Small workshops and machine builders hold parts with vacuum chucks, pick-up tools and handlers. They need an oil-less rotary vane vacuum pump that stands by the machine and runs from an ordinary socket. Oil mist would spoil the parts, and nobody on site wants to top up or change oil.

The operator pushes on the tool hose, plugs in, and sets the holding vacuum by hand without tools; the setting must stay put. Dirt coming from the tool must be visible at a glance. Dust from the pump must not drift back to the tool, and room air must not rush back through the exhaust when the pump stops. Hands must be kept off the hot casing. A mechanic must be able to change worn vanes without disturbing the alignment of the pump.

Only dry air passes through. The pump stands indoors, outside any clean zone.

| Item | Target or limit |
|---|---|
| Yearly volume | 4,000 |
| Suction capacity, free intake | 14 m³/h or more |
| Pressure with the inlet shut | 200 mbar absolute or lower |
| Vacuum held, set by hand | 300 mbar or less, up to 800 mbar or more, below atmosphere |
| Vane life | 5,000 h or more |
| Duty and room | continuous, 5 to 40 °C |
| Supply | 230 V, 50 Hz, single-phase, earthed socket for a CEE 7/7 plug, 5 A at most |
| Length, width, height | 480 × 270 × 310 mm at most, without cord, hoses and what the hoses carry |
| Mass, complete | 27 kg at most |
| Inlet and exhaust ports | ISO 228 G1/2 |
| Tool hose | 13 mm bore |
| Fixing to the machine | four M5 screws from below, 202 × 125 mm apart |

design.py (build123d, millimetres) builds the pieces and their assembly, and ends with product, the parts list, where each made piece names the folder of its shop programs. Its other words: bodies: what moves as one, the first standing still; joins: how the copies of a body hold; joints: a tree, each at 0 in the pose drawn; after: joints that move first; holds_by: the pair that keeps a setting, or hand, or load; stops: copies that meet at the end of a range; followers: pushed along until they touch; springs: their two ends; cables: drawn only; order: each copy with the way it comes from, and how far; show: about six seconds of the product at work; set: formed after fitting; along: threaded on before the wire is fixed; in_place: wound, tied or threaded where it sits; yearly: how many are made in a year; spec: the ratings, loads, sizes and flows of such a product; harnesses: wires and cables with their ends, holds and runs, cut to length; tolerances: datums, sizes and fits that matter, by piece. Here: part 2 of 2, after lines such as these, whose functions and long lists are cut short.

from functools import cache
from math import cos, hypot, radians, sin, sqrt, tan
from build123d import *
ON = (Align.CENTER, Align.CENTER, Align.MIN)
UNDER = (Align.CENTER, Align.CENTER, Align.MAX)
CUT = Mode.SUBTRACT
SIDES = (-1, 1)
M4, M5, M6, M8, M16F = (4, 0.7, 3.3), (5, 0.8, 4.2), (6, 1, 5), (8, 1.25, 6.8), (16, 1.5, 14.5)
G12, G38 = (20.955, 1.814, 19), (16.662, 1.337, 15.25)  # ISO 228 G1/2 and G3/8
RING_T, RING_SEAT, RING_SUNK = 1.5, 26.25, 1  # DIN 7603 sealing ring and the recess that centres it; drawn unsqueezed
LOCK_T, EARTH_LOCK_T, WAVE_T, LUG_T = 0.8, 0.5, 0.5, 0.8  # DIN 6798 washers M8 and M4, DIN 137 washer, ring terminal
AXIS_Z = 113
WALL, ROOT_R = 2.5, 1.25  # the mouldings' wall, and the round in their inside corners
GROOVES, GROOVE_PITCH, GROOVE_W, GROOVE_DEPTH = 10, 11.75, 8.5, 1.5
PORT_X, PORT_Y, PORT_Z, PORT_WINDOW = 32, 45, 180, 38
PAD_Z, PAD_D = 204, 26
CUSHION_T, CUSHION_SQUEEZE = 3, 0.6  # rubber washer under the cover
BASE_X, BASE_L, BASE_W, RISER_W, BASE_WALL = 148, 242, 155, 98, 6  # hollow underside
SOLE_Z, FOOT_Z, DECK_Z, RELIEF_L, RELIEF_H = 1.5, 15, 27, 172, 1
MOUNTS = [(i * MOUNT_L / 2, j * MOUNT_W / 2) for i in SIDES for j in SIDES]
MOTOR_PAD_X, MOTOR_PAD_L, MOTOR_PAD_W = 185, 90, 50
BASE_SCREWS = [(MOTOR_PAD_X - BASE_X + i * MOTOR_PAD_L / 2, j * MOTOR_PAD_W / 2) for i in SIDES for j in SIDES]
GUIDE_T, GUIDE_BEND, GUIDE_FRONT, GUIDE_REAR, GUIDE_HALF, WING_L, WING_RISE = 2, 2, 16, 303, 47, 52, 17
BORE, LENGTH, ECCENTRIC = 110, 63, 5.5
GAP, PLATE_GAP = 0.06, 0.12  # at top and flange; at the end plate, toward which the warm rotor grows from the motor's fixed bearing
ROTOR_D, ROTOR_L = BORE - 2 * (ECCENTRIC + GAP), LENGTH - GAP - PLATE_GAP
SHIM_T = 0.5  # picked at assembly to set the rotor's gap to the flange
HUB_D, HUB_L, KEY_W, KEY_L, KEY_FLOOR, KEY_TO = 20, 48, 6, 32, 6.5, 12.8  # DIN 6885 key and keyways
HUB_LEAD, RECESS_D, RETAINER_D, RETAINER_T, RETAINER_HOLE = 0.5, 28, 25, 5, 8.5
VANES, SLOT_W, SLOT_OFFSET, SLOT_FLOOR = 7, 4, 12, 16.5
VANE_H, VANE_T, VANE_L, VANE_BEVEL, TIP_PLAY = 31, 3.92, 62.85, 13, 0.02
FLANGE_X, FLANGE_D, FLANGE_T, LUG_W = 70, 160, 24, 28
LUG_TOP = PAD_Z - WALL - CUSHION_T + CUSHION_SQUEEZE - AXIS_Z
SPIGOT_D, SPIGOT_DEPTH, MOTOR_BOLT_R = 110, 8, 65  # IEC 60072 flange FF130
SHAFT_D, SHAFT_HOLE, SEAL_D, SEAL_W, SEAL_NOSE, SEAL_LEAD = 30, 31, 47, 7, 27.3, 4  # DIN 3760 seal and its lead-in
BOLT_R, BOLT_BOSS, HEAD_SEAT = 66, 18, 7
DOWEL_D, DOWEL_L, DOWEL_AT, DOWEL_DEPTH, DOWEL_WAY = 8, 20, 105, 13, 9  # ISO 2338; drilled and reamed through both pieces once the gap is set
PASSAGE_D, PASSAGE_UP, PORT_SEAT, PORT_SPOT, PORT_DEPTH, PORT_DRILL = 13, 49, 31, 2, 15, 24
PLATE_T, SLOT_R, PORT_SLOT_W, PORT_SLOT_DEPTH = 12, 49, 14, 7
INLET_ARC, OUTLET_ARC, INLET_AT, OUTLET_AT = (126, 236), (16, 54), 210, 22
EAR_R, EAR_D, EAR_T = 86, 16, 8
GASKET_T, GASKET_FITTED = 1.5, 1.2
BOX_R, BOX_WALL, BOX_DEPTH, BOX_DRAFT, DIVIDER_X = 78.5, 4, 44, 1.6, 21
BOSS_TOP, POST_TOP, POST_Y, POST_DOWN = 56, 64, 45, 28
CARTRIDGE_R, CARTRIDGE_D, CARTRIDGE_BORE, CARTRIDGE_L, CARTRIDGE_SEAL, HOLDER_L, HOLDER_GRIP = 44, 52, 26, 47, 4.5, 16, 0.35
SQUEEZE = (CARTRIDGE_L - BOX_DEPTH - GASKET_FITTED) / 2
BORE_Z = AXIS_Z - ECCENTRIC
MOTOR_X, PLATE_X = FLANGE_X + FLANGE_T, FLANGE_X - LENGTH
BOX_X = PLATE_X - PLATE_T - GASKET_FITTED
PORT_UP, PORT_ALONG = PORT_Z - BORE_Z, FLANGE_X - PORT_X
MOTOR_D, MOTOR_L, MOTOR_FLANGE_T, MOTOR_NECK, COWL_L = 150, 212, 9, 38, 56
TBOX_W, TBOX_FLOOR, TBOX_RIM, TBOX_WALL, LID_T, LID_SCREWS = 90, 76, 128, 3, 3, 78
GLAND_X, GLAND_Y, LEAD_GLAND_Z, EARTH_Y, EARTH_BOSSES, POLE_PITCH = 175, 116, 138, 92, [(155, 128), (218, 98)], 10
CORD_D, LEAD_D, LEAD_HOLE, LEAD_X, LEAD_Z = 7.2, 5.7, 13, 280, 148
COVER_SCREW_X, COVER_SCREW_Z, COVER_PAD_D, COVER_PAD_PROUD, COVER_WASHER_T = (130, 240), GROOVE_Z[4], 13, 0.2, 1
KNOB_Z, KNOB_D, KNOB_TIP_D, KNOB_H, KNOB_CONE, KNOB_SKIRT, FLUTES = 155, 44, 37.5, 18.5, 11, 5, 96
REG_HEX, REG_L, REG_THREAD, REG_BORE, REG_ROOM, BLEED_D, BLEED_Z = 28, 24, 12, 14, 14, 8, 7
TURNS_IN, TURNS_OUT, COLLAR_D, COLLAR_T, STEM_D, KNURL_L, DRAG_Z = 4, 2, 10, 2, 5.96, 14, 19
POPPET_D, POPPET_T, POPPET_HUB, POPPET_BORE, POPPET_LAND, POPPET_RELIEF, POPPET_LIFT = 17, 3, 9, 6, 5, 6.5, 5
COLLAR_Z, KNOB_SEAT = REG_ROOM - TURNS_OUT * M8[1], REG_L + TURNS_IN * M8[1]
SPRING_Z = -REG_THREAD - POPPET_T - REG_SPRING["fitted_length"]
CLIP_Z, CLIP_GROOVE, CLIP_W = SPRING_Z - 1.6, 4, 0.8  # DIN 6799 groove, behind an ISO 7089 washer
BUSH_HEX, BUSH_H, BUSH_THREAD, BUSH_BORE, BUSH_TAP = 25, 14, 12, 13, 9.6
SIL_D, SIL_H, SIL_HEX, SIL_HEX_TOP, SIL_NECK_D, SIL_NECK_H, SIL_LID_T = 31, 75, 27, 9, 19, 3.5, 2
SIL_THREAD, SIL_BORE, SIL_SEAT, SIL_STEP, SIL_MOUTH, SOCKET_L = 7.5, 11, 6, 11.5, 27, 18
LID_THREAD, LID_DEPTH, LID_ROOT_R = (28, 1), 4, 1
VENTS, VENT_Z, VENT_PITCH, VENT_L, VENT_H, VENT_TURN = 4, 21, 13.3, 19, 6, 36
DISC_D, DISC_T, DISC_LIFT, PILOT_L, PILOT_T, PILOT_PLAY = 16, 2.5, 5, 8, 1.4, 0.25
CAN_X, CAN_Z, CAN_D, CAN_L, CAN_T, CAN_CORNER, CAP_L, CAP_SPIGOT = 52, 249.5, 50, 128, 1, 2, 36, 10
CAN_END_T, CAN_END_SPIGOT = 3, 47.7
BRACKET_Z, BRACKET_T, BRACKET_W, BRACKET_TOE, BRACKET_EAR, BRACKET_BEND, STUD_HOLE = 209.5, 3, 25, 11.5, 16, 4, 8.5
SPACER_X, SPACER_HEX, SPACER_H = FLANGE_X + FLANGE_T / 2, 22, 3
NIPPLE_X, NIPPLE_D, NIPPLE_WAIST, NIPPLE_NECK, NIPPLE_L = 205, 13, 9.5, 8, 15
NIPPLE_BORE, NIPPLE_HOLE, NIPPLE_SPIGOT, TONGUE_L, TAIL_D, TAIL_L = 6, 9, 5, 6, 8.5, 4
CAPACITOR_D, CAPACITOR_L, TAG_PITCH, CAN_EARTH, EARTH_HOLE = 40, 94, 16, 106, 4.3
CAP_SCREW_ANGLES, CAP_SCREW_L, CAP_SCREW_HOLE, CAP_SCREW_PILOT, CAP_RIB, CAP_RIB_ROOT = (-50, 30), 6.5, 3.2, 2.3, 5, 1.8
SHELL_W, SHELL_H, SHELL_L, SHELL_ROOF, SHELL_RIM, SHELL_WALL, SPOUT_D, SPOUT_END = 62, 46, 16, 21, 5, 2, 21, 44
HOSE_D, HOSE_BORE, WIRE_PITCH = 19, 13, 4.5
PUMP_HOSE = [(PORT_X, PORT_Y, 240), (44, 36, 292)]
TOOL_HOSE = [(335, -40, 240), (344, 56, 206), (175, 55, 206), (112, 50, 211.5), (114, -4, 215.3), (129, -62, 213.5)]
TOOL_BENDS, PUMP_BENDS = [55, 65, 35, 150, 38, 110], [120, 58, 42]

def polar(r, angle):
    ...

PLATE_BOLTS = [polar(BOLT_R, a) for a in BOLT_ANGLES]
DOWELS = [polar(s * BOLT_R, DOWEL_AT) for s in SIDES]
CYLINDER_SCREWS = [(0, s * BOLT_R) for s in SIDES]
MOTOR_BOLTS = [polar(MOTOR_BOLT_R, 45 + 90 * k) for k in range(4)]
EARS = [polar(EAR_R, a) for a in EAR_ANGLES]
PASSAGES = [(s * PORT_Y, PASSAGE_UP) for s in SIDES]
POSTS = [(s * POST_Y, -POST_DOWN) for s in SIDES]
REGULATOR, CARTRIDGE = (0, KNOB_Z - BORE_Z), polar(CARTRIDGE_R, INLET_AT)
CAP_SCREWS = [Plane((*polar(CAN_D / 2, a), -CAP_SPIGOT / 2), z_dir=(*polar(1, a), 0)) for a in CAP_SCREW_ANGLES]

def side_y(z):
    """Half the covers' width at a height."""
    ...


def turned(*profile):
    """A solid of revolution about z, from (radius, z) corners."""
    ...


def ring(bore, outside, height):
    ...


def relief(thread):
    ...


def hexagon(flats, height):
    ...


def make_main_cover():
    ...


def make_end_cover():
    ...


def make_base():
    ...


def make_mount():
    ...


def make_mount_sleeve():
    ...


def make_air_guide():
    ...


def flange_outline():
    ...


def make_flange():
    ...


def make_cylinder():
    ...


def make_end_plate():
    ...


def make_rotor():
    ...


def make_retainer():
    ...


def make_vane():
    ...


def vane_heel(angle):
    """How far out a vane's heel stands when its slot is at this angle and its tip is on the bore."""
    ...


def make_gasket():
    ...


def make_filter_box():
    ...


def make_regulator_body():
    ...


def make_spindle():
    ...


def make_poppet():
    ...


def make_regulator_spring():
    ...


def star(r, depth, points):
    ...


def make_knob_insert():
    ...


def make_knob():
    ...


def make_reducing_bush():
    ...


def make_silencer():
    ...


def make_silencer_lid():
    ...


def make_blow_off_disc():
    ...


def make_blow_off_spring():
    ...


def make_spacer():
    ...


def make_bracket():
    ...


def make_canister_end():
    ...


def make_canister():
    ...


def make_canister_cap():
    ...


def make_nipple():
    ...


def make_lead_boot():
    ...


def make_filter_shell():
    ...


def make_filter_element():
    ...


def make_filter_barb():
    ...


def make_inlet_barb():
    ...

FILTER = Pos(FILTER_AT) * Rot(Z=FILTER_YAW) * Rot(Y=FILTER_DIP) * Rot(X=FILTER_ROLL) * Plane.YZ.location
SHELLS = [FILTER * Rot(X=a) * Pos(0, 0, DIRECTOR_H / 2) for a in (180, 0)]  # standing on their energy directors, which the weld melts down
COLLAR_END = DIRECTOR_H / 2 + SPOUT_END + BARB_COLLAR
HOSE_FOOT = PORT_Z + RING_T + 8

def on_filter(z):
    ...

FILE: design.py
@cache
def hose_line(to_tool):
    if to_tool:
        corners, radii = [on_filter(COLLAR_END + 7), on_filter(100), *TOOL_HOSE], TOOL_BENDS
    else:
        corners, radii = [(PORT_X, PORT_Y, HOSE_FOOT), *PUMP_HOSE, on_filter(-85), on_filter(-COLLAR_END)], PUMP_BENDS
    with BuildLine() as path:
        FilletPolyline(*corners, radius=radii)
    return path.wire()


def make_hose(to_tool):
    path = hose_line(to_tool)
    with BuildPart() as hose:
        with BuildSketch(Plane(path @ 0, z_dir=path % 0)):
            Circle(HOSE_D / 2)
            Circle(HOSE_BORE / 2, mode=CUT)
        sweep(path=path)
    return hose.part


def make_hose_wire(to_tool):
    """The helix in the hose's wall, one ring a turn"""
    path = hose_line(to_tool)
    turns = round(path.length / WIRE_PITCH)
    turn = ring(HOSE_D - 2, HOSE_D - 1, 0.5)
    return Compound([Plane(path @ ((k + 0.5) / turns), z_dir=path % ((k + 0.5) / turns)) * turn.solid() for k in range(turns)])


def make_hose_clamp():
    r = HOSE_D / 2
    with BuildPart() as clamp:
        Cylinder(r + 0.5, 8)
        with PolarLocations(r + 0.5, 12, 60, 180):
            Box(0.6, 1, 4.5, mode=CUT)
        with Locations(Plane((r + 3.6, 0, 0), z_dir=(0, 1, 0))):
            Cylinder(4.5, 11)
            Cylinder(2, 19)
            with Locations((0, 0, 7)):
                add(hexagon(7, 4))
        Hole(r - 0.2)
    return clamp.part



def make_motor():
    middle, rear, pad = MOTOR_X - MOTOR_PAD_X, COWL_L - MOTOR_L, DECK_Z + GUIDE_T - AXIS_Z
    side = Plane((0, 0, middle), x_dir=(0, 0, 1), z_dir=(-1, 0, 0))
    with BuildPart() as motor:
        with BuildSketch(Plane.XY.offset(-MOTOR_NECK)):
            Circle(MOTOR_D / 2 - 9)
            with PolarLocations(MOTOR_D / 2 - 5, 32):
                Rectangle(10, 2.8)
        extrude(amount=rear + MOTOR_NECK)
        with Locations((-10, MOTOR_D / 2 - 8, MOTOR_X - NIPPLE_X)):  # fins are cut back under the capacitor's lead
            Box(60, 10, 40, align=(Align.CENTER, Align.MIN, Align.CENTER), mode=CUT)
        Cylinder(50, MOTOR_NECK, align=UNDER)
        extrude(flange_outline(), -MOTOR_FLANGE_T)
        Cylinder(SPIGOT_D / 2 - 0.01, 3.5, align=ON)
        with Locations(*MOTOR_BOLTS):
            Cylinder(4.5, MOTOR_FLANGE_T, align=UNDER, mode=CUT)
        with Locations(Plane((0, pad, middle), x_dir=(0, 0, 1), z_dir=(0, 1, 0))):
            Box(MOTOR_PAD_L + 16, MOTOR_PAD_W + 20, 32, align=ON)
            with GridLocations(MOTOR_PAD_L, MOTOR_PAD_W, 2, 2):
                Cylinder(M8[0] / 2, 20, align=ON, mode=CUT)
        with Locations(side.offset(50)):
            Box(TBOX_W, TBOX_W, TBOX_RIM - 50, align=ON)
        with BuildSketch(side.offset(TBOX_FLOOR)):
            Rectangle(TBOX_W - 2 * TBOX_WALL, TBOX_W - 2 * TBOX_WALL)
            with GridLocations(LID_SCREWS, LID_SCREWS, 2, 2):
                Circle(5, mode=CUT)
            with Locations((MOTOR_PAD_X - GLAND_X, -TBOX_W / 2), Location((-TBOX_W / 2, LEAD_GLAND_Z - AXIS_Z), 90)):
                Rectangle(26, 16, mode=CUT)
        extrude(amount=TBOX_RIM, mode=CUT)
        with Locations(side.offset(TBOX_RIM)), GridLocations(LID_SCREWS, LID_SCREWS, 2, 2):
            Cylinder(M4[0] / 2, 12, align=UNDER, mode=CUT)
        with Locations(*[MOTOR.inverse() * back(x, side_y(COVER_SCREW_Z) - GROOVE_DEPTH - WALL - 0.03, COVER_SCREW_Z) for x in COVER_SCREW_X]):
            Box(22, 9, 14, align=UNDER)
            Cylinder(M4[0] / 2, 12, align=UNDER, mode=CUT)
        with Locations(*[MOTOR.inverse() * place for place in EARTHS]):
            Cylinder(5, EARTH_Y - TBOX_FLOOR, align=UNDER)
            Cylinder(M4[0] / 2, 14, align=UNDER, mode=CUT)
        with Locations(MOTOR.inverse() * GLAND, MOTOR.inverse() * LEAD_GLAND):
            Cylinder(M16F[0] / 2, 8, align=UNDER, mode=CUT)
        Hole(SHAFT_D / 2 + 0.05)
    return motor.part


def make_motor_cowl():
    with BuildPart() as cowl:
        Cylinder(MOTOR_D / 2, COWL_L, align=ON)
        fillet(cowl.edges().group_by(Axis.Z)[0], 8)
        offset(amount=-2, openings=cowl.faces().sort_by(Axis.Z)[-1])
        with PolarLocations(42, 20):
            Box(38, 5, 6, mode=CUT)
    return Pos(0, 0, -MOTOR_L) * cowl.part + Part()


KEY_SEAT = Plane((KEY_FLOOR, 0, FLANGE_T + HUB_L / 2), x_dir=(0, 0, 1), z_dir=(1, 0, 0)).location
SHAFT_END = FLANGE_T + HUB_L - 1


def make_key():
    with BuildPart() as key:
        with BuildSketch():
            SlotOverall(KEY_L, KEY_W)
        extrude(amount=KEY_W)
    return key.part


def make_motor_shaft():
    r, hub, tail, shoulder = SHAFT_D / 2, HUB_D / 2 - 0.01, 14 - MOTOR_L, FLANGE_T + GAP - SHIM_T
    with BuildPart() as shaft:
        add(turned((0, tail), (r, tail), (r, shoulder - SEAL_LEAD), (SEAL_NOSE / 2, shoulder), (hub, shoulder), (hub, SHAFT_END - 1), (hub - 1, SHAFT_END), (0, SHAFT_END)))
        add(KEY_SEAT * make_key(), mode=CUT)
        with Locations((0, 0, SHAFT_END)):
            Cylinder(M8[0] / 2, 22, align=UNDER, mode=CUT)
        with Locations((0, 0, COWL_L / 2 - MOTOR_L)):
            Cylinder(18, 26)
            with PolarLocations(40, 7):
                Box(50, 3, 26)
    return shaft.part


def make_terminal_block():
    with BuildPart() as block:  # three through poles, a screw at each end: neutral, live, auxiliary winding
        Box(3 * POLE_PITCH + 4, 18, 18, align=ON)
        with Locations((0, 0, 18)), GridLocations(POLE_PITCH, 9, 3, 2):
            Hole(2.5, 3)
    return block.part


def make_terminal_lid():
    with BuildPart() as lid:
        Box(TBOX_W, TBOX_W, LID_T, align=ON)
        with GridLocations(LID_SCREWS, LID_SCREWS, 2, 2):
            Hole(2.25)
    return lid.part


def make_gland(cord):
    with BuildPart() as gland:  # tightened on the cord, in one with its seals; the tapped wall needs no locknut
        add(turned((0, -7), (8, -7), (8, 16), (9, 16), (8.5, 20), (6, 23), (0, 23)))
        with Locations((0, 0, 0), (0, 0, 10)):
            add(hexagon(19, 6))
        Hole(cord / 2)
    return gland.part


def make_plug():
    with BuildPart() as plug:  # CEE 7/7
        add(turned((0, 0), (18.4, 0), (18.4, 17.5), (19.75, 17.5), (19.75, 21.5), (9, 38), (6.5, 38), (5, 62), (0, 62)))
        with GridLocations(19, 1, 2, 1):
            Cylinder(2.4, 19, align=UNDER)
        with GridLocations(1, 40, 1, 2):
            Box(9, 8, 17.5, align=ON, mode=CUT)
    return plug.part


def make_capacitor():
    with BuildPart() as capacitor:
        Cylinder(CAPACITOR_D / 2, CAPACITOR_L, align=ON)
        Cylinder(M8[0] / 2, 12, align=UNDER)
        with Locations((0, 0, CAPACITOR_L)), GridLocations(TAG_PITCH, 1, 2, 1):
            Box(6.3, 0.8, 9, align=ON)
    return capacitor.part


def make_cartridge():
    with BuildPart() as paper:
        with BuildSketch():
            Polygon(*star(CARTRIDGE_D / 2, 10, 24), align=None)
            Polygon(*star(CARTRIDGE_D / 2 - 2.5, 10, 24), align=None, mode=CUT)
        extrude(amount=CARTRIDGE_L - 2 * CARTRIDGE_SEAL)
    return paper.part


def make_gauze():
    return ring(SIL_MOUTH - 2.3, SIL_MOUTH - 1.5, SIL_H - SIL_STEP - LID_DEPTH)


def make_shaft_seal():
    r, out = SHAFT_D / 2, SEAL_D / 2
    return turned((r + 1.5, 0), (out, 0), (out, SEAL_W), (out - 2, SEAL_W), (out - 2, 2), (r + 2.5, 2), (r + 2.5, 6.5), (r + 1.5, 6.5), (r, 5), (r + 1.5, 2))


@cache
def cap_screw(d, length):
    head, key = {4: (7, 3), 5: (8.5, 4), 6: (10, 5), 8: (13, 6)}[d]
    with BuildPart() as screw:  # ISO 4762
        Cylinder(head / 2, d, align=ON)
        Cylinder(d / 2, length, align=UNDER)
        with BuildSketch(Plane.XY.offset(d)):
            RegularPolygon(key / 2, 6, major_radius=False)
        extrude(amount=-0.55 * d, mode=CUT)
    return screw.part


@cache
def hex_bolt(length):
    with BuildPart() as bolt:  # ISO 4017 M8
        add(hexagon(13, 5.3))
        Cylinder(M8[0] / 2, length, align=UNDER)
    return bolt.part


def nut(thread, flats, height):
    with BuildPart() as body:
        add(hexagon(flats, height))
        Hole(thread[0] / 2)
    return body.part


def make_tapping_screw():
    with BuildPart() as screw:
        add(turned((0, -CAP_SCREW_L), (0.3, -CAP_SCREW_L), (1.45, 2.3 - CAP_SCREW_L), (1.45, 0), (2.75, 0), (2.75, 1.4), (1.8, 2.4), (0, 2.4)))
        with Locations((0, 0, 2.4)), PolarLocations(0, 2, 0, 180):
            Box(3, 0.6, 2.6, mode=CUT)
    return screw.part


def make_drag_screw():
    with BuildPart() as screw:  # one piece with its nylon tip
        add(turned((0, 0), (1.2, 0), (1.2, 1.2), (2.5, 1.2), (2.5, 10), (0, 10)))
        with BuildSketch(Plane.XY.offset(10)):
            RegularPolygon(1.25, 6, major_radius=False)
        extrude(amount=-3, mode=CUT)
    return screw.part


def make_dowel():
    with BuildPart() as pin:  # ISO 2338
        Cylinder(DOWEL_D / 2, DOWEL_L, align=ON)
        chamfer(pin.edges().filter_by(GeomType.CIRCLE), 0.8)
    return pin.part


def make_clip():
    with BuildPart() as clip:  # DIN 6799
        add(ring(CLIP_GROOVE, 9, 0.7))
        Box(9, 3.3, 2, align=(Align.MIN, Align.CENTER, Align.CENTER), mode=CUT)
    return clip.part


# ---- Places

def pump(x, z=BORE_Z):
    return Plane((x, 0, z), x_dir=(0, -1, 0), z_dir=(-1, 0, 0)).location


def back(x, y, z):
    return Plane((x, y, z), x_dir=(1, 0, 0), z_dir=(0, 1, 0)).location


def up(z):
    return Pos(0, 0, z)


FLIP = Rot(X=180)
MOTOR, ROTOR, CYLINDER, PLATE, BOX = pump(MOTOR_X, AXIS_Z), pump(FLANGE_X - GAP, AXIS_Z), pump(FLANGE_X), pump(PLATE_X), pump(BOX_X)
VALVE = pump(BOX_X - BOSS_TOP - RING_T, KNOB_Z)
INLET, EXHAUST = Pos(PORT_X, PORT_Y, PORT_Z), Pos(PORT_X, -PORT_Y, PORT_Z)
SILENCER = EXHAUST * up(RING_T + BUSH_H) * Rot(Z=VENT_TURN)
CAN = Pos(CAN_X, 0, CAN_Z) * Plane.YZ.location
NIPPLE = Pos(NIPPLE_X, 0, CAN_Z - CAN_D / 2 + 0.18) * FLIP
GLAND = Pos(GLAND_X, GLAND_Y, AXIS_Z - TBOX_W / 2) * FLIP
LEAD_GLAND = Pos(MOTOR_PAD_X + TBOX_W / 2, GLAND_Y, LEAD_GLAND_Z) * Rot(Y=90)
PLUG = Pos(90, 110, 19.75) * Rot(Y=-90)
LID_PLACES = [back(MOTOR_PAD_X + i * LID_SCREWS / 2, TBOX_RIM + LID_T, AXIS_Z + j * LID_SCREWS / 2) for i in SIDES for j in SIDES]
COVER_PLACES = [back(x, side_y(COVER_SCREW_Z) + COVER_PAD_PROUD, COVER_SCREW_Z) for x in COVER_SCREW_X]
BASE_PLACES = [Pos(BASE_X + x, y, DECK_Z - BASE_WALL) * FLIP for x, y in BASE_SCREWS]
FLANGE_PLACES = [MOTOR * Pos(x, y, -MOTOR_FLANGE_T) * FLIP for x, y in MOTOR_BOLTS]
ON_RETAINER, ON_BRACKET, ON_STUD = ROTOR * up(HUB_L + RETAINER_T), Pos(SPACER_X, 0, BRACKET_Z + BRACKET_T), CAN * up(-BRACKET_T) * FLIP
TERMINALS, EARTHS = back(MOTOR_PAD_X + 5, TBOX_FLOOR, AXIS_Z + 8), [back(x, EARTH_Y, z) for x, z in EARTH_BOSSES]
ON_LUGS = [place * up(LUG_T) for place in EARTHS]
ON_CAN = back(CAN_X + CAN_EARTH, CAN_D / 2, CAN_Z)
IN_CAN = back(CAN_X + CAN_EARTH, sqrt((CAN_D / 2 - CAN_T) ** 2 - M4[0] ** 2), CAN_Z) * FLIP
VANE_ANGLES = [360 * k / VANES for k in range(VANES)]

if __name__ == "__main__":
    free = hose_line(True)
    spare = Plane(free @ 0.93, x_dir=(free % 0.93).cross(Vector(0.35, 0, 1)), z_dir=free % 0.93).location
    vane, mount, sleeve, shell, barb, clamp = make_vane(), make_mount(), make_mount_sleeve(), make_filter_shell(), make_filter_barb(), make_hose_clamp()
    assembly = Compound(children=[
        Pos(BASE_X, 0) * make_base(),  # Base-1
        *[Pos(BASE_X + x, y) * mount for x, y in MOUNTS],  # Mount
        *[Pos(BASE_X + x, y) * sleeve for x, y in MOUNTS],  # Mount sleeve
        *[place * ring(8.4, 15, LOCK_T) for place in (*BASE_PLACES, *FLANGE_PLACES, ON_RETAINER, ON_BRACKET, ON_STUD)],  # Lock washer
        *[place * up(LOCK_T) * cap_screw(8, 25) for place in BASE_PLACES],  # Base screw
        up(DECK_Z + GUIDE_T / 2) * make_air_guide(),  # Air guide-1
        MOTOR * make_motor(),  # Motor-1
        MOTOR * make_motor_cowl(),  # Motor cowl-1
        MOTOR * make_motor_shaft(),  # Motor shaft-1
        TERMINALS * make_terminal_block(),  # Motor terminals-1
        back(MOTOR_PAD_X, TBOX_RIM, AXIS_Z) * make_terminal_lid(),  # Terminal lid-1
        *[place * ring(4.3, 12, COVER_WASHER_T) for place in COVER_PLACES],  # Large washer
        *[place * cap_screw(4, 12) for place in (*LID_PLACES, *(pad * up(COVER_WASHER_T) for pad in COVER_PLACES))],  # Small screw
        *[place * ring(4.3, 8, EARTH_LOCK_T) for place in (*ON_LUGS, IN_CAN)],  # Earth lock washer
        *[place * cap_screw(4, 8) for place in (*(lug * up(EARTH_LOCK_T) for lug in ON_LUGS), ON_CAN)],  # Earth screw
        IN_CAN * up(EARTH_LOCK_T + LUG_T) * nut(M4, 7, 3.2),  # Earth nut-1
        GLAND * make_gland(CORD_D),  # Gland-1
        LEAD_GLAND * make_gland(LEAD_D),  # Lead gland-1
        PLUG * make_plug(),  # Plug-1
        MOTOR * make_flange(),  # Flange-1
        MOTOR * up(SPIGOT_DEPTH + SEAL_W) * FLIP * make_shaft_seal(),  # Shaft seal-1
        *[place * up(LOCK_T) * hex_bolt(20) for place in FLANGE_PLACES],  # Flange bolt
        ROTOR * up(-SHIM_T) * ring(HUB_D, 28, SHIM_T),  # Shim-1
        MOTOR * KEY_SEAT * make_key(),  # Key-1
        ROTOR * make_rotor(),  # Rotor-1
        ROTOR * up(HUB_L) * make_retainer(),  # Retainer-1
        ON_RETAINER * up(LOCK_T) * cap_screw(8, 20),  # Rotor screw-1
        *[ROTOR * Rot(Z=a) * Pos(vane_heel(a), -SLOT_OFFSET, (LENGTH - VANE_L) / 2 - GAP) * vane for a in VANE_ANGLES],  # Vane
        CYLINDER * make_cylinder(),  # Cylinder-1
        *[CYLINDER * Pos(x, y, LENGTH - HEAD_SEAT) * cap_screw(6, 70) for x, y in CYLINDER_SCREWS],  # Cylinder screw
        *[CYLINDER * Pos(x, y, -DOWEL_L / 2) * make_dowel() for x, y in DOWELS],  # Dowel
        PLATE * make_end_plate(),  # End plate-1
        *[PLATE * Pos(x, y, PLATE_T) * cap_screw(6, 20) for x, y in PLATE_BOLTS],  # Plate screw
        PLATE * up(PLATE_T - (GASKET_T - GASKET_FITTED) / 2) * make_gasket(),  # Gasket-1
        BOX * make_filter_box(),  # Filter box-1
        *[BOX * Pos(x, y, EAR_T) * cap_screw(5, 20) for x, y in EARS],  # Box screw
        PLATE * Pos(*CARTRIDGE, PLATE_T - SQUEEZE + CARTRIDGE_SEAL) * make_cartridge(),  # Filter cartridge-1
        *[PLATE * Pos(*CARTRIDGE, PLATE_T - SQUEEZE + z) * ring(CARTRIDGE_BORE, CARTRIDGE_D + 1, CARTRIDGE_SEAL) for z in (0, CARTRIDGE_L - CARTRIDGE_SEAL)],  # Cartridge seal
        *[place * ring(21, 26, RING_T) for place in (INLET, EXHAUST, VALVE * up(-RING_T))],  # Sealing ring
        VALVE * make_regulator_body(),  # Regulator body-1
        VALVE * make_spindle(),  # Spindle-1
        VALVE * up(-REG_THREAD) * make_poppet(),  # Poppet-1
        VALVE * up(SPRING_Z) * make_regulator_spring(),  # Regulator spring-1
        VALVE * up(CLIP_Z) * ring(6.4, 12, 1.6),  # Seat washer-1
        VALVE * up(CLIP_Z - 0.7) * make_clip(),  # Clip-1
        VALVE * Pos(0, M8[0] / 2, DRAG_Z) * Rot(X=-90) * make_drag_screw(),  # Drag screw-1
        VALVE * up(KNOB_SEAT) * make_knob_insert(),  # Knob insert-1
        VALVE * up(KNOB_SEAT) * make_knob(),  # Knob-1
        Location() * make_main_cover(),  # Main cover-1
        Location() * make_end_cover(),  # End cover-1
        *[BOX * Pos(x, y, POST_TOP + WALL) * ring(6.4, 12, WAVE_T) for x, y in POSTS],  # Wave washer
        *[BOX * Pos(x, y, POST_TOP + WALL + WAVE_T) * cap_screw(6, 12) for x, y in POSTS],  # End cover screw
        EXHAUST * up(RING_T) * make_reducing_bush(),  # Reducing bush-1
        SILENCER * make_silencer(),  # Silencer-1
        SILENCER * up(SIL_H) * make_silencer_lid(),  # Silencer lid-1
        SILENCER * up(SIL_STEP) * make_gauze(),  # Gauze-1
        SILENCER * up(SIL_SEAT) * make_blow_off_disc(),  # Blow-off disc-1
        SILENCER * up(SIL_SEAT + DISC_T) * make_blow_off_spring(),  # Blow-off spring-1
        Pos(SPACER_X, 0, AXIS_Z + LUG_TOP - CUSHION_SQUEEZE / 2) * ring(13, 24, CUSHION_T),  # Rubber washer-1
        Pos(SPACER_X, 0, PAD_Z) * ring(13, 24, 2.5),  # Cover washer-1
        Pos(SPACER_X, 0, BRACKET_Z - SPACER_H) * make_spacer(),  # Spacer-1
        Pos(SPACER_X, 0, BRACKET_Z) * make_bracket(),  # Bracket-1
        ON_BRACKET * up(LOCK_T) * hex_bolt(25),  # Bracket bolt-1
        CAN * make_canister(),  # Canister-1
        CAN * make_canister_end(),  # Canister end-1
        CAN * up(CAN_END_T) * make_capacitor(),  # Capacitor-1
        ON_STUD * up(LOCK_T) * nut(M8, 13, 4),  # Capacitor nut-1
        CAN * up(CAN_L) * make_canister_cap(),  # Canister cap-1
        *[CAN * up(CAN_L) * place.location * make_tapping_screw() for place in CAP_SCREWS],  # Cap screw
        NIPPLE * make_nipple(),  # Nipple-1
        NIPPLE * up(NIPPLE_L) * make_lead_boot(),  # Lead boot-1
        INLET * up(RING_T) * make_inlet_barb(),  # Inlet barb-1
        *[place * shell for place in SHELLS],  # Filter shell
        FILTER * make_filter_element(),  # Filter element-1
        *[place * up(SPOUT_END) * barb for place in SHELLS],  # Filter barb
        Location() * make_hose(False),  # Pump hose-1
        Location() * make_hose_wire(False),  # Pump hose wire-1
        Location() * make_hose(True),  # Tool hose-1
        Location() * make_hose_wire(True),  # Tool hose wire-1
        *[place * clamp for place in (INLET * up(27) * Rot(Z=90), FILTER * up(COLLAR_END + 15) * Rot(Z=-105), spare)],  # Hose clamp
    ])


def point(place, z=0):
    return [round(v, 3) for v in (place * up(z)).position]


def thread(size, start, end, male=False, place=Location()):
    return {"male": male, "d": size[0], "pitch": size[1], "from": point(place, start), "to": point(place, end)}


def made(folder, material, finish, *threads):
    return {"folder": folder, "material": material, "finish": finish, **({"threads": list(threads)} if threads else {})}


def bought(name, material, finish, grams, *threads, **more):
    return {"bought": name, "material": material, "finish": finish, "grams": grams, **({"threads": list(threads)} if threads else {}), **more}


def copies(name, count, first=1):
    return [f"{name}-{k}" for k in range(first, first + count)]


def put(names, way=None, travel=30):
    return {"put": [names] if isinstance(names, str) else names, **({"from": way, "travel": travel} if way else {})}


def group(name, *steps):
    return {"group": name, "steps": list(steps)}


SILVER, BLACK = "#b4b4b2 paint", "black plastic"
ABOVE, BELOW, FRONT, REAR, NEAR, FAR = [0, 0, 1], [0, 0, -1], [-1, 0, 0], [1, 0, 0], [0, -1, 0], [0, 1, 0]
OUTWARD, INWARD = list(on_filter(1) - on_filter(0)), list(on_filter(0) - on_filter(1))
# The motor's drive-end bearing, just behind the flange, locates the pump's rotor; its rear bearing floats on a spring that takes up the end play
MOTOR_NAME = ("single-phase induction pump motor, frame 80, pad mount, 230 V 550 W 1420 rpm, with fan and thermal protector; flange FF130 with flats, "
              "run-out 0.05 (IEC 60072 precision class); long 30 mm shaft, drive-end 6206 locked on both rings, end play taken up by 200 N of preload")
HOSE_NAME = "clear PVC vacuum hose 13 x 19 with steel wire helix, {} mm"
CARTRIDGE_NAME = "pleated paper air filter cartridge 52 x 26 x 47 with EPDM end seals"
MOTOR_THREADS = [thread(size, -start, -start - depth, place=MOTOR.inverse() * place) for size, start, depth, places in (
    (M8, BASE_WALL + GUIDE_T, 20, BASE_PLACES), (M4, LID_T, 12, LID_PLACES), (M4, COVER_PAD_PROUD + GROOVE_DEPTH + WALL, 12, COVER_PLACES),
    (M4, 0, 14, EARTHS), (M16F, 0, 8, [GLAND, LEAD_GLAND])) for place in places]
SUCTION, DISCHARGE = (point(PLATE * Pos(polar(SLOT_R, a)), PORT_SLOT_DEPTH / 2) for a in (INLET_AT, OUTLET_AT))
VANE_NAMES = [f"vane {k + 1}" for k in range(VANES)]
HEEL_OUT = max(vane_heel(a) for a in range(360))
LEAD_WAY = [[NIPPLE_X, 0, 208], [NIPPLE_X, 6, 192], [207, 22, 186], [216, 46, 180], [235, 66, 169], [256, 73, 163], [276, 82, 158], [LEAD_X, 100, LEAD_Z], [270, 113, 140]]
CORD_LOOPS = [[172, 120, 18], [148, 138, 4], [90, 195, 4], [10, 224, 4], [-70, 222, 4], [-135, 216, 4], [-162, 188, 9], [-135, 160, 13], [-70, 155, 13], [-42, 183, 13], [-70, 210, 13],
              [-140, 192, 19], [-168, 162, 31], [-140, 134, 31], [-60, 132, 23], [-5, 136, 18], [22, 165, 12], [-8, 192, 5], [-45, 166, 4], [-102, 114, 4], [-124, 82, 4], [-100, 55, 4],
              [-50, 56, 4], [-20, 85, 8], [-48, 116, 13], [-110, 114, 16], [-150, 110, 9], [-173, 82, 8], [-146, 56, 20], [-108, 60, 28], [-55, 85, 25], [0, 108, 21]]

product = {
    "name": "Oil-less rotary vane vacuum pump",
    "yearly": 4000,
    "pieces": {
        "Base": made("base", "aluminium 6063-T6", SILVER),
        "Mount": made("mount", "rubber NR", "black rubber"),
        "Mount sleeve": made("mount_sleeve", "free-cutting steel 11SMnPb30", "zinc steel"),
        "Air guide": made("air_guide", "aluminium 5052-H32", "aluminium"),
        "Flange": made("flange", "cast iron", "cast iron"),
        "Cylinder": made("cylinder", "cast iron", "cast iron", *[thread(G12, 0, -PORT_DEPTH, place=Pos(s * PORT_Y, PORT_UP, PORT_ALONG) * Rot(X=-90)) for s in SIDES]),
        "Rotor": made("rotor", "cast iron", "cast iron"),
        "Retainer": made("retainer", "free-cutting steel 11SMnPb30", "zinc steel"),
        "Vane": made("vane", "graphite", "#303032 graphite"),
        "End plate": made("end_plate", "cast iron", "cast iron"),
        "Gasket": made("gasket", "rubber EPDM", "black rubber"),
        "Filter box": made("filter_box", "aluminium A380", "aluminium", thread(G12, BOSS_TOP, BOX_DEPTH, place=Pos(REGULATOR))),
        "Regulator body": made("regulator_body", "brass C360", "brass", thread(G12, -relief(G12), -REG_THREAD, True), thread(M8, REG_ROOM, REG_L)),
        "Spindle": made("spindle", "stainless steel 303", "stainless steel", thread(M8, COLLAR_Z + relief(M8), KNOB_SEAT, True)),
        "Poppet": made("poppet", "brass C360", "brass"),
        "Regulator spring": made("regulator_spring", "stainless steel 304", "stainless steel"),
        "Knob insert": made("knob_insert", "brass C360", "brass"),
        "Knob": made("knob", "PA6", BLACK),
        "Main cover": made("main_cover", "PA6-GF30", SILVER),
        "End cover": made("end_cover", "PA6-GF30", SILVER),
        "Reducing bush": made("reducing_bush", "brass C360", "brass", thread(G12, -relief(G12), -BUSH_THREAD, True), thread(G38, BUSH_H, BUSH_H - BUSH_TAP)),
        "Silencer": made("silencer", "PA6-GF30", BLACK, thread(G38, 0, -SIL_THREAD, True), thread(LID_THREAD, SIL_H, SIL_H - LID_DEPTH - 1)),
        "Silencer lid": made("silencer_lid", "PA6-GF30", BLACK, thread(LID_THREAD, 0, -LID_DEPTH, True)),
        "Blow-off disc": made("blow_off_disc", "PA6-GF30", BLACK),
        "Blow-off spring": made("blow_off_spring", "stainless steel 304", "stainless steel"),
        "Spacer": made("spacer", "free-cutting steel 11SMnPb30", "zinc steel"),
        "Bracket": made("bracket", "structural steel S355", SILVER),
        "Canister": made("canister", "aluminium 6063-T6", SILVER),
        "Canister end": made("canister_end", "aluminium 6061-T6", SILVER),
        "Canister cap": made("canister_cap", "PC-ABS V0", SILVER),
        "Nipple": made("nipple", "PC-ABS V0", SILVER),
        "Lead boot": made("lead_boot", "rubber EPDM", "black rubber"),
        "Filter shell": made("filter_shell", "PC", "clear"),
        "Motor": bought(MOTOR_NAME, "aluminium", "grey paint", 6750, *MOTOR_THREADS),
        "Motor cowl": bought(MOTOR_NAME, "mild steel", "black paint", 250),
        "Motor shaft": bought(MOTOR_NAME, "steel C45", "steel", 1350, thread(M8, 0, -22, place=up(SHAFT_END))),
        "Motor terminals": bought(MOTOR_NAME, "PA6 V0", "white plastic", 20),
        "Terminal lid": bought("terminal box lid 90 x 90 with seal, as sold with the motor", "aluminium", "grey paint", 65),
        "Gland": bought("nylon strain-relief cable gland M16 x 1.5, tightened on a 7.2 mm cord", "PA6", BLACK, 7, thread(M16F, 0, -7, True)),
        "Lead gland": bought("nylon strain-relief cable gland M16 x 1.5, tightened on a 5.7 mm cord", "PA6", BLACK, 7, thread(M16F, 0, -7, True)),
        "Plug": bought("moulded earthed mains plug CEE 7/7, 250 V 10 A, on 1.8 m of H05VV-F 3 x 1", "PVC", BLACK, 45),
        "Capacitor": bought("motor run capacitor 20 uF 450 V, 40 x 94, tags, M8 stud", "PP", "white plastic", 139, thread(M8, 0, -12, True)),
        "Shaft seal": bought("rotary shaft seal 30 x 47 x 7, type A, FKM, dry-running PTFE lip", "rubber FKM", "black rubber", 16),
        "Filter cartridge": bought(CARTRIDGE_NAME, "filter paper", "#e8dcae paper", 12),
        "Cartridge seal": bought(CARTRIDGE_NAME, "rubber EPDM", "black rubber", 9),
        "Filter element": bought("pleated filter paper pack 58 x 42 x 28", "filter paper", "white paper", 6),
        "Gauze": bought("stainless wire mesh filter tube 25.5 x 61", "stainless steel 304", "stainless steel", 5),
        "Inlet barb": bought("hose barb fitting G1/2, hose 13 mm, straight, glass-filled nylon", "PA6-GF30", BLACK, 12, thread(G12, -relief(G12), -13, True)),  # keeps the cylinder's heat off the hose
        "Filter barb": bought("hose barb fitting G3/8, hose 13 mm, straight, nylon", "PA6", "#efe0a0 plastic", 5, thread(G38, 0, -10, True)),
        "Pump hose": bought(HOSE_NAME.format(205), "soft PVC, vinyl TPE", "clear", 34),  # plasticised to 73 Shore A, it stretches over the barbs; drawn unstretched
        "Pump hose wire": bought(HOSE_NAME.format(205), "spring steel", "steel", 5, flexible=True),
        "Tool hose": bought(HOSE_NAME.format(555), "soft PVC, vinyl TPE", "clear", 92),
        "Tool hose wire": bought(HOSE_NAME.format(555), "spring steel", "steel", 13, flexible=True),
        "Hose clamp": bought("worm-drive hose clip 12 to 22, band 8, stainless", "stainless steel 304", "stainless steel", 12),
        "Sealing ring": bought("flat sealing ring DIN 7603 21 x 26 x 1.5, vulcanised fibre, for G 1/2", "vulcanised fibre", "#8a3a2a paper", 0.36),
        "Earth lock washer": bought("serrated lock washer DIN 6798 A, 4.3 x 8 x 0.5", "spring steel", "zinc steel", 0.14),
        "Lock washer": bought("serrated lock washer DIN 6798 A, 8.4 x 15 x 0.8", "spring steel", "zinc steel", 0.75),
        "Rubber washer": bought("EPDM washer 13 x 24 x 3", "rubber EPDM", "black rubber", 1.1),
        "Large washer": bought("large or penny washer ISO7093 M4, 12 x 1, zinc steel", "steel", "zinc steel", 0.8),
        "Shim": bought("precision shim ring 20 x 28 x 0.5, steel, from a set in steps of 0.02", "steel strip, cold rolled", "steel", 1.2),
        "Key": bought("parallel key DIN6885 A 6 x 6 x 32, steel C45", "steel C45", "steel", 8.7),
        "Drag screw": bought("set screw with nylon tip M5 x 10, socket 2.5", "steel, 45H", "black steel", 0.93, thread(M5, 1.2, 10, True)),
        **{name: {"bought": size} for name, size in {
            "Base screw": "ISO4762 M8x25", "Small screw": "ISO4762 M4x12", "Earth screw": "ISO4762 M4x8", "Flange bolt": "ISO4017 M8x20", "Earth nut": "ISO4032 M4",
            "Rotor screw": "ISO4762 M8x20", "Cylinder screw": "ISO4762 M6x70", "Plate screw": "ISO4762 M6x20", "Box screw": "ISO4762 M5x20", "Seat washer": "ISO7089 M6",
            "Clip": "DIN6799 4", "End cover screw": "ISO4762 M6x12", "Cover washer": "ISO7089 M12", "Bracket bolt": "ISO4017 M8x25",
            "Wave washer": "DIN137 M6", "Capacitor nut": "ISO4035 M8", "Dowel": "ISO2338 8x20", "Cap screw": "TAPPING 2.9x6.5"}.items()},
    },
    "bodies": {
        "frame": ["Base-1"],
        "rotor": ["Motor shaft-1", "Shim-1", "Key-1", "Rotor-1", "Retainer-1", "Lock washer-9", "Rotor screw-1"],
        **{name: [copy] for name, copy in zip(VANE_NAMES, copies("Vane", VANES))},
        "knob": ["Knob-1", "Knob insert-1", "Spindle-1", "Seat washer-1", "Clip-1"],
        "poppet": ["Poppet-1"],
        "disc": ["Blow-off disc-1"],
    },
    "joins": [
        *[[a, b, "overmould"] for a, b in zip(copies("Mount", 4), copies("Mount sleeve", 4))],
        *[[a, "Base-1", "press"] for a in copies("Mount", 4)],
        ["Shaft seal-1", "Flange-1", "press"],  # its oversize rubber case is drawn at the seat's size
        ["Knob-1", "Knob insert-1", "overmould"], ["Knob insert-1", "Spindle-1", "press"],
        *[[pin, "Flange-1", "press"] for pin in copies("Dowel", 2)], ["Cartridge seal-2", "Filter box-1", "press"],
        ["Canister end-1", "Canister-1", "weld"], ["Nipple-1", "Canister cap-1", "glue"], ["Lead boot-1", "Nipple-1", "press"],
        ["Filter shell-1", "Filter shell-2", "weld"], *[["Filter element-1", shell, "glue"] for shell in copies("Filter shell", 2)],  # potted all round
        *[[a, b, "glue"] for a, b in zip(copies("Filter barb", 2), copies("Filter shell", 2))],  # thread sealant
        ["Pump hose-1", "Inlet barb-1", "press"], ["Pump hose-1", "Filter barb-1", "press"], ["Tool hose-1", "Filter barb-2", "press"],
        ["Hose clamp-1", "Pump hose-1", "clamp"], ["Hose clamp-2", "Tool hose-1", "clamp"], ["Hose clamp-3", "Tool hose-1", "clamp"],  # the third is only snug, parked for the tool's barb
    ],
    "tolerances": {"together": [["Cylinder", "Flange"]]},  # the dowel holes are reamed through both, screwed tight, once the top gap is set

    "joints": [
        {"name": "run", "type": "hinge", "on": "frame", "moves": "rotor", "at": point(MOTOR), "axis": FRONT},
        # A vane's outer stop is the bore, so its whole range is free only at the bottom of the turn; at rest it lies loose
        *[{"name": name, "type": "slide", "on": "rotor", "moves": name, "at": point(ROTOR * Rot(Z=a) * Pos(vane_heel(a) + VANE_H / 2, -SLOT_OFFSET), ROTOR_L / 2),
           "axis": [0, -cos(radians(a)), sin(radians(a))], "range": [SLOT_FLOOR - vane_heel(a), HEEL_OUT + TIP_PLAY - vane_heel(a)], "holds_by": "load"} for name, a in zip(VANE_NAMES, VANE_ANGLES)],
        # A left-hand thread: clockwise draws the spindle out, tightens the spring and deepens the vacuum
        {"name": "set", "type": "screw", "on": "frame", "moves": "knob", "at": point(VALVE, REG_L), "axis": FRONT, "pitch": -M8[1], "range": [-360 * TURNS_OUT, 360 * TURNS_IN],
         "holds_by": ["Drag screw-1", "Spindle-1"]},
        {"name": "bleed", "type": "slide", "on": "frame", "moves": "poppet", "at": point(VALVE, -REG_THREAD), "axis": REAR, "range": [0, POPPET_LIFT]},  # 2.5 to 10 with the knob's setting
        {"name": "blow", "type": "slide", "on": "frame", "moves": "disc", "at": point(SILENCER, SIL_SEAT), "axis": ABOVE, "range": [0, DISC_LIFT]},
    ],
    "stops": [
        {"joint": "set", "at": 360 * TURNS_IN, "between": ["Knob insert-1", "Regulator body-1"]},
        {"joint": "set", "at": -360 * TURNS_OUT, "between": ["Spindle-1", "Regulator body-1"]},
        {"joint": "bleed", "at": 0, "between": ["Poppet-1", "Regulator body-1"]},
        {"joint": "bleed", "at": POPPET_LIFT, "between": ["Poppet-1", "Seat washer-1"]},
        {"joint": "blow", "at": 0, "between": ["Blow-off disc-1", "Silencer-1"]},
        {"joint": "blow", "at": DISC_LIFT, "between": ["Blow-off disc-1", "Silencer lid-1"]},
    ],
    # Centrifugal force throws the vanes out, not a spring or their weight
    "followers": [{"joint": name, "between": [copy, "Cylinder-1"], "toward": 1} for name, copy in zip(VANE_NAMES, copies("Vane", VANES))],
    "springs": [
        {"copy": "Regulator spring-1", "from": ["knob", point(VALVE, SPRING_Z)], "to": ["poppet", point(VALVE, -REG_THREAD - POPPET_T)]},
        {"copy": "Blow-off spring-1", "from": ["disc", point(SILENCER, SIL_SEAT + DISC_T)], "to": ["frame", point(SILENCER, SIL_H - SOCKET_L)]},
    ],
    "harnesses": [
        {"name": "Mains", "after": "Earth screw-1",  # each earth ring goes on before its screw or nut
         "ends": {"plug": {"on": "Plug-1", "by": "mould", "at": point(PLUG, 62), "out": FRONT},
                  "jacket": {"by": "strip", "at": point(GLAND, -13), "along": ABOVE},
                  "motor": {"on": "Motor terminals-1", "by": "ferrule", "at": point(TERMINALS * Pos(-POLE_PITCH / 2, 9), 9), "out": BELOW, "row": FRONT, "pitch": POLE_PITCH},
                  "earth": {"on": "Motor-1", "by": "ring M4", "at": point(EARTHS[0]), "out": BELOW, "row": FAR, "fitted_in_place": True}},
         "holds": {"gland": {"by": "Gland-1", "at": point(GLAND, 12), "along": ABOVE}},
         "runs": [["gland", 1780, *CORD_LOOPS, "plug"], ["gland", 25, "jacket"], ["jacket", 47, "motor"], ["jacket", 75, "earth"]],
         "cables": [{"kind": "3x1 cable", "d": CORD_D, "from": "plug", "to": "jacket",
                     "cores": [["L", "1", "1", "brown", 4], ["N", "2", "2", "blue", 4], ["PE", "3", "3", "green-yellow", 0]]}],
         "wires": [["L", "jacket.1", "motor.1", "1 mm2 brown", 4], ["N", "jacket.2", "motor.2", "1 mm2 blue", 4], ["PE", "jacket.3", "earth.1", "1 mm2 green-yellow"]]},
        # A sheathed 300/500 V lead, threaded through the cover on the bench; its live core lands on the pole that the mains' live feeds
        {"name": "Capacitor", "after": "@canister",
         "ends": {"tags": {"on": "Capacitor-1", "by": "spade 6.3", "at": point(CAN, CAN_END_T + CAPACITOR_L + 9), "out": REAR, "row": FAR, "pitch": TAG_PITCH, "after": "Capacitor-1"},
                  "can": {"on": "Earth screw-3", "by": "ring M4", "at": point(IN_CAN, EARTH_LOCK_T), "out": REAR, "row": NEAR, "after": "Earth nut-1"},
                  "upper": {"by": "strip", "at": point(NIPPLE, -NIPPLE_SPIGOT - TONGUE_L - 3), "along": ABOVE},
                  "lower": {"by": "strip", "at": point(LEAD_GLAND, -13), "along": FRONT, "after": "@hood"},
                  "motor": {"on": "Motor terminals-1", "by": "ferrule", "at": point(TERMINALS * Pos(POLE_PITCH / 2, -9), 9), "out": ABOVE, "row": REAR, "pitch": POLE_PITCH, "after": "@hood"},
                  "earth": {"on": "Motor-1", "by": "ring M4", "at": point(EARTHS[1]), "out": FRONT, "row": FAR, "after": "Earth screw-2"}},
         "holds": {"nipple": {"tie": "Nipple-1", "at": point(NIPPLE, -NIPPLE_SPIGOT - 2), "along": BELOW, "after": "Nipple-1"},
                   "gland": {"by": "Lead gland-1", "at": point(LEAD_GLAND, 12), "along": FRONT, "after": "@hood"}},
         "runs": [["tags", 75, "upper"], ["can", 85, "upper"], ["upper", 7, "nipple"], ["nipple", 240, *LEAD_WAY, "gland"], ["gland", 25, "lower"], ["lower", 48, "motor"], ["lower", 85, "earth"]],
         "cables": [{"kind": "3x0.75 cable", "d": LEAD_D, "from": "upper", "to": "lower",
                     "cores": [["L", "1", "1", "brown", 2], ["AUX", "2", "2", "black", 2], ["PE", "3", "3", "green-yellow", 0]]}],
         "wires": [[net, f"{jacket}.{core}", end, f"0.75 mm2 {colour}", amps] for core, (net, colour, amps, ends) in enumerate((
             ("L", "brown", 2, ("tags.1", "motor.1")), ("AUX", "black", 2, ("tags.2", "motor.2")), ("PE", "green-yellow", 0, ("can.1", "earth.1"))), 1)
             for jacket, end in zip(("upper", "lower"), ends)]},
    ],
    "order": [
        put(["Motor-1", "Motor cowl-1", "Motor shaft-1", "Motor terminals-1"]),
        put("Air guide-1", BELOW, 50), put("Base-1", BELOW), put(copies("Lock washer", 4), BELOW), put(copies("Base screw", 4), BELOW, 50),
        *[step for k, (x, y) in enumerate(MOUNTS, 1) for step in (
            group(f"mount {k}", put(f"Mount sleeve-{k}"), put(f"Mount-{k}", ABOVE)), put(f"@mount {k}", FAR if y > 0 else NEAR))],  # moulded round its sleeve
        put("Gland-1", BELOW, 15), put("Lead gland-1", REAR, 15),
        group("flange", put("Flange-1"), put("Shaft seal-1", REAR)),
        put("@flange", FRONT, 90),
        *[{"put": [copy], "path": [[22, 0, 0], [0, -x, max(y, 0)]]} for k, (x, y) in enumerate(MOTOR_BOLTS, 1) for copy in (f"Lock washer-{k + 4}", f"Flange bolt-{k}")],
        put("Shim-1", FRONT, 60), put("Key-1", NEAR), put("Rotor-1", FRONT, 70), put("Retainer-1", FRONT), put("Lock washer-9", FRONT), put("Rotor screw-1", FRONT, 40),
        put("Cylinder-1", FRONT, 80), put(copies("Cylinder screw", 2), FRONT, 90), put(copies("Dowel", 2), FRONT, 90), put(copies("Vane", VANES), FRONT, 80),
        put("End plate-1", FRONT), put(copies("Plate screw", 6), FRONT),
        group("box", put("Filter box-1"), put(["Filter cartridge-1", *copies("Cartridge seal", 2)], REAR, 60), put(copies("Box screw", 4), FRONT, 80), put("Gasket-1", REAR)),
        put("@box", FRONT, 60),  # the gasket hangs on the screws
        group("knob", put("Knob insert-1"), put("Knob-1", FRONT)),  # moulded round its insert
        group("regulator", put("Regulator body-1"), put("Spindle-1", REAR, 60), put("@knob", FRONT), put("Poppet-1", REAR), put("Regulator spring-1", REAR),
              put("Seat washer-1", REAR), put("Clip-1", FAR), put("Drag screw-1", ABOVE)),
        put("Sealing ring-3", FRONT), put("@regulator", FRONT, 60),
        put(copies("Sealing ring", 2), ABOVE), put(["Inlet barb-1", "Reducing bush-1"], ABOVE),
        group("silencer", put("Silencer-1"), put("Gauze-1", ABOVE, 80), put("Blow-off disc-1", ABOVE, 80), put("Blow-off spring-1", ABOVE, 80), put("Silencer lid-1", ABOVE)),
        put("@silencer", ABOVE),
        group("cap", put("Canister cap-1"), put("Nipple-1", BELOW), put("Lead boot-1", BELOW)),
        group("can", put("Canister-1"), put("Canister end-1", FRONT)),
        group("canister", put("Bracket-1"), put("Lock washer-10", ABOVE), put("Bracket bolt-1", ABOVE, 40),
              put("@can", REAR, 60), put("Capacitor-1", REAR, 150), put("Lock washer-11", FRONT), put("Capacitor nut-1", FRONT),
              put("Earth screw-3", FAR), *[{"put": [copy], "path": [[0, -7, 0], [35, 0, 0]]} for copy in ("Earth lock washer-3", "Earth nut-1")],
              put("@cap", REAR), *[put(f"Cap screw-{k}", [0, *polar(1, a)]) for k, a in enumerate(CAP_SCREW_ANGLES, 1)]),
        group("hood", put("Main cover-1"), put("Cover washer-1", ABOVE), put("Spacer-1", ABOVE), put("@canister", ABOVE, 40)),
        put("Rubber washer-1", ABOVE), put("@hood", ABOVE, 240),  # an open spanner turns the bracket's bolt under the canister
        put(copies("Large washer", 2), FAR, 45), put(copies("Small screw", 2, 5), FAR, 45),
        put("End cover-1", FRONT, 120), put(copies("Wave washer", 2), FRONT), put(copies("End cover screw", 2), FRONT, 50),
        put("Plug-1", FAR, 60),  # comes moulded on the cord
        put(copies("Earth lock washer", 2), FAR, 50), put(copies("Earth screw", 2), FAR, 50), put("Terminal lid-1", FAR), put(copies("Small screw", 4), FAR),
        group("pump hose", put(["Pump hose-1", "Pump hose wire-1"]), put("Hose clamp-1", BELOW)), put("@pump hose", ABOVE, 40),
        group("inline filter", put("Filter shell-1"), put("Filter element-1", OUTWARD), put("Filter shell-2", OUTWARD), put("Filter barb-1", INWARD), put("Filter barb-2", OUTWARD)),
        put("@inline filter", OUTWARD),
        # The tool hose is pushed on its barb, clamped, and bent by hand under the canister
        put("Hose clamp-2", OUTWARD), {"put": ["Tool hose-1", "Tool hose wire-1"], "in_place": "threaded"}, put("Hose clamp-3", list(hose_line(True) % 1), 60),
    ],
    "show": [{"move": {"run": 360, "blow": DISC_LIFT}, "seconds": 2, "steady": True}, {"move": {"run": 720, "set": 1080}, "seconds": 2, "steady": True},
             {"move": {"run": 1080, "bleed": 1}, "seconds": 2, "steady": True}],
    "spec": {
        "volts": 230, "watts": 550, "rpm": 1420, "mbar": 150, "grams": 24300, "range_c": [5, 40], "meets": ["dry air"],
        "vacuum": ["Cylinder-1", "Flange-1", "Rotor-1", "End plate-1", "Filter box-1", "Regulator body-1", "Filter shell-1", "Filter shell-2"],
        "mates": [["Cylinder-1", "G1/2", point(INLET), ABOVE], ["Cylinder-1", "G1/2", point(EXHAUST), ABOVE], ["Mount sleeve-1", "M5"]],
        "flows": [{"of": "air", "bar": -0.85, "in": point(Pos(hose_line(True) @ 0.99)), "out": SUCTION},
                  {"of": "air", "bar": -0.85, "in": point(FILTER, -SPOUT_END), "out": point(PLATE * Pos(PASSAGES[0]), PLATE_T / 2), "bore": 10},
                  {"of": "air", "bar": -0.85, "in": point(VALVE * Pos(0, REG_HEX / 2 - 2), BLEED_Z), "out": SUCTION, "open": {"bleed": 2}, "shut": {"bleed": 0}},
                  {"of": "air", "bar": 0.2, "in": DISCHARGE, "out": point(SILENCER * Pos(0, 1 - SIL_D / 2), VENT_Z), "open": {"blow": DISC_LIFT}, "shut": {"blow": 0}}],
        "loads": [{"joint": "run", "newton_metres": 3.7}],
    },
}
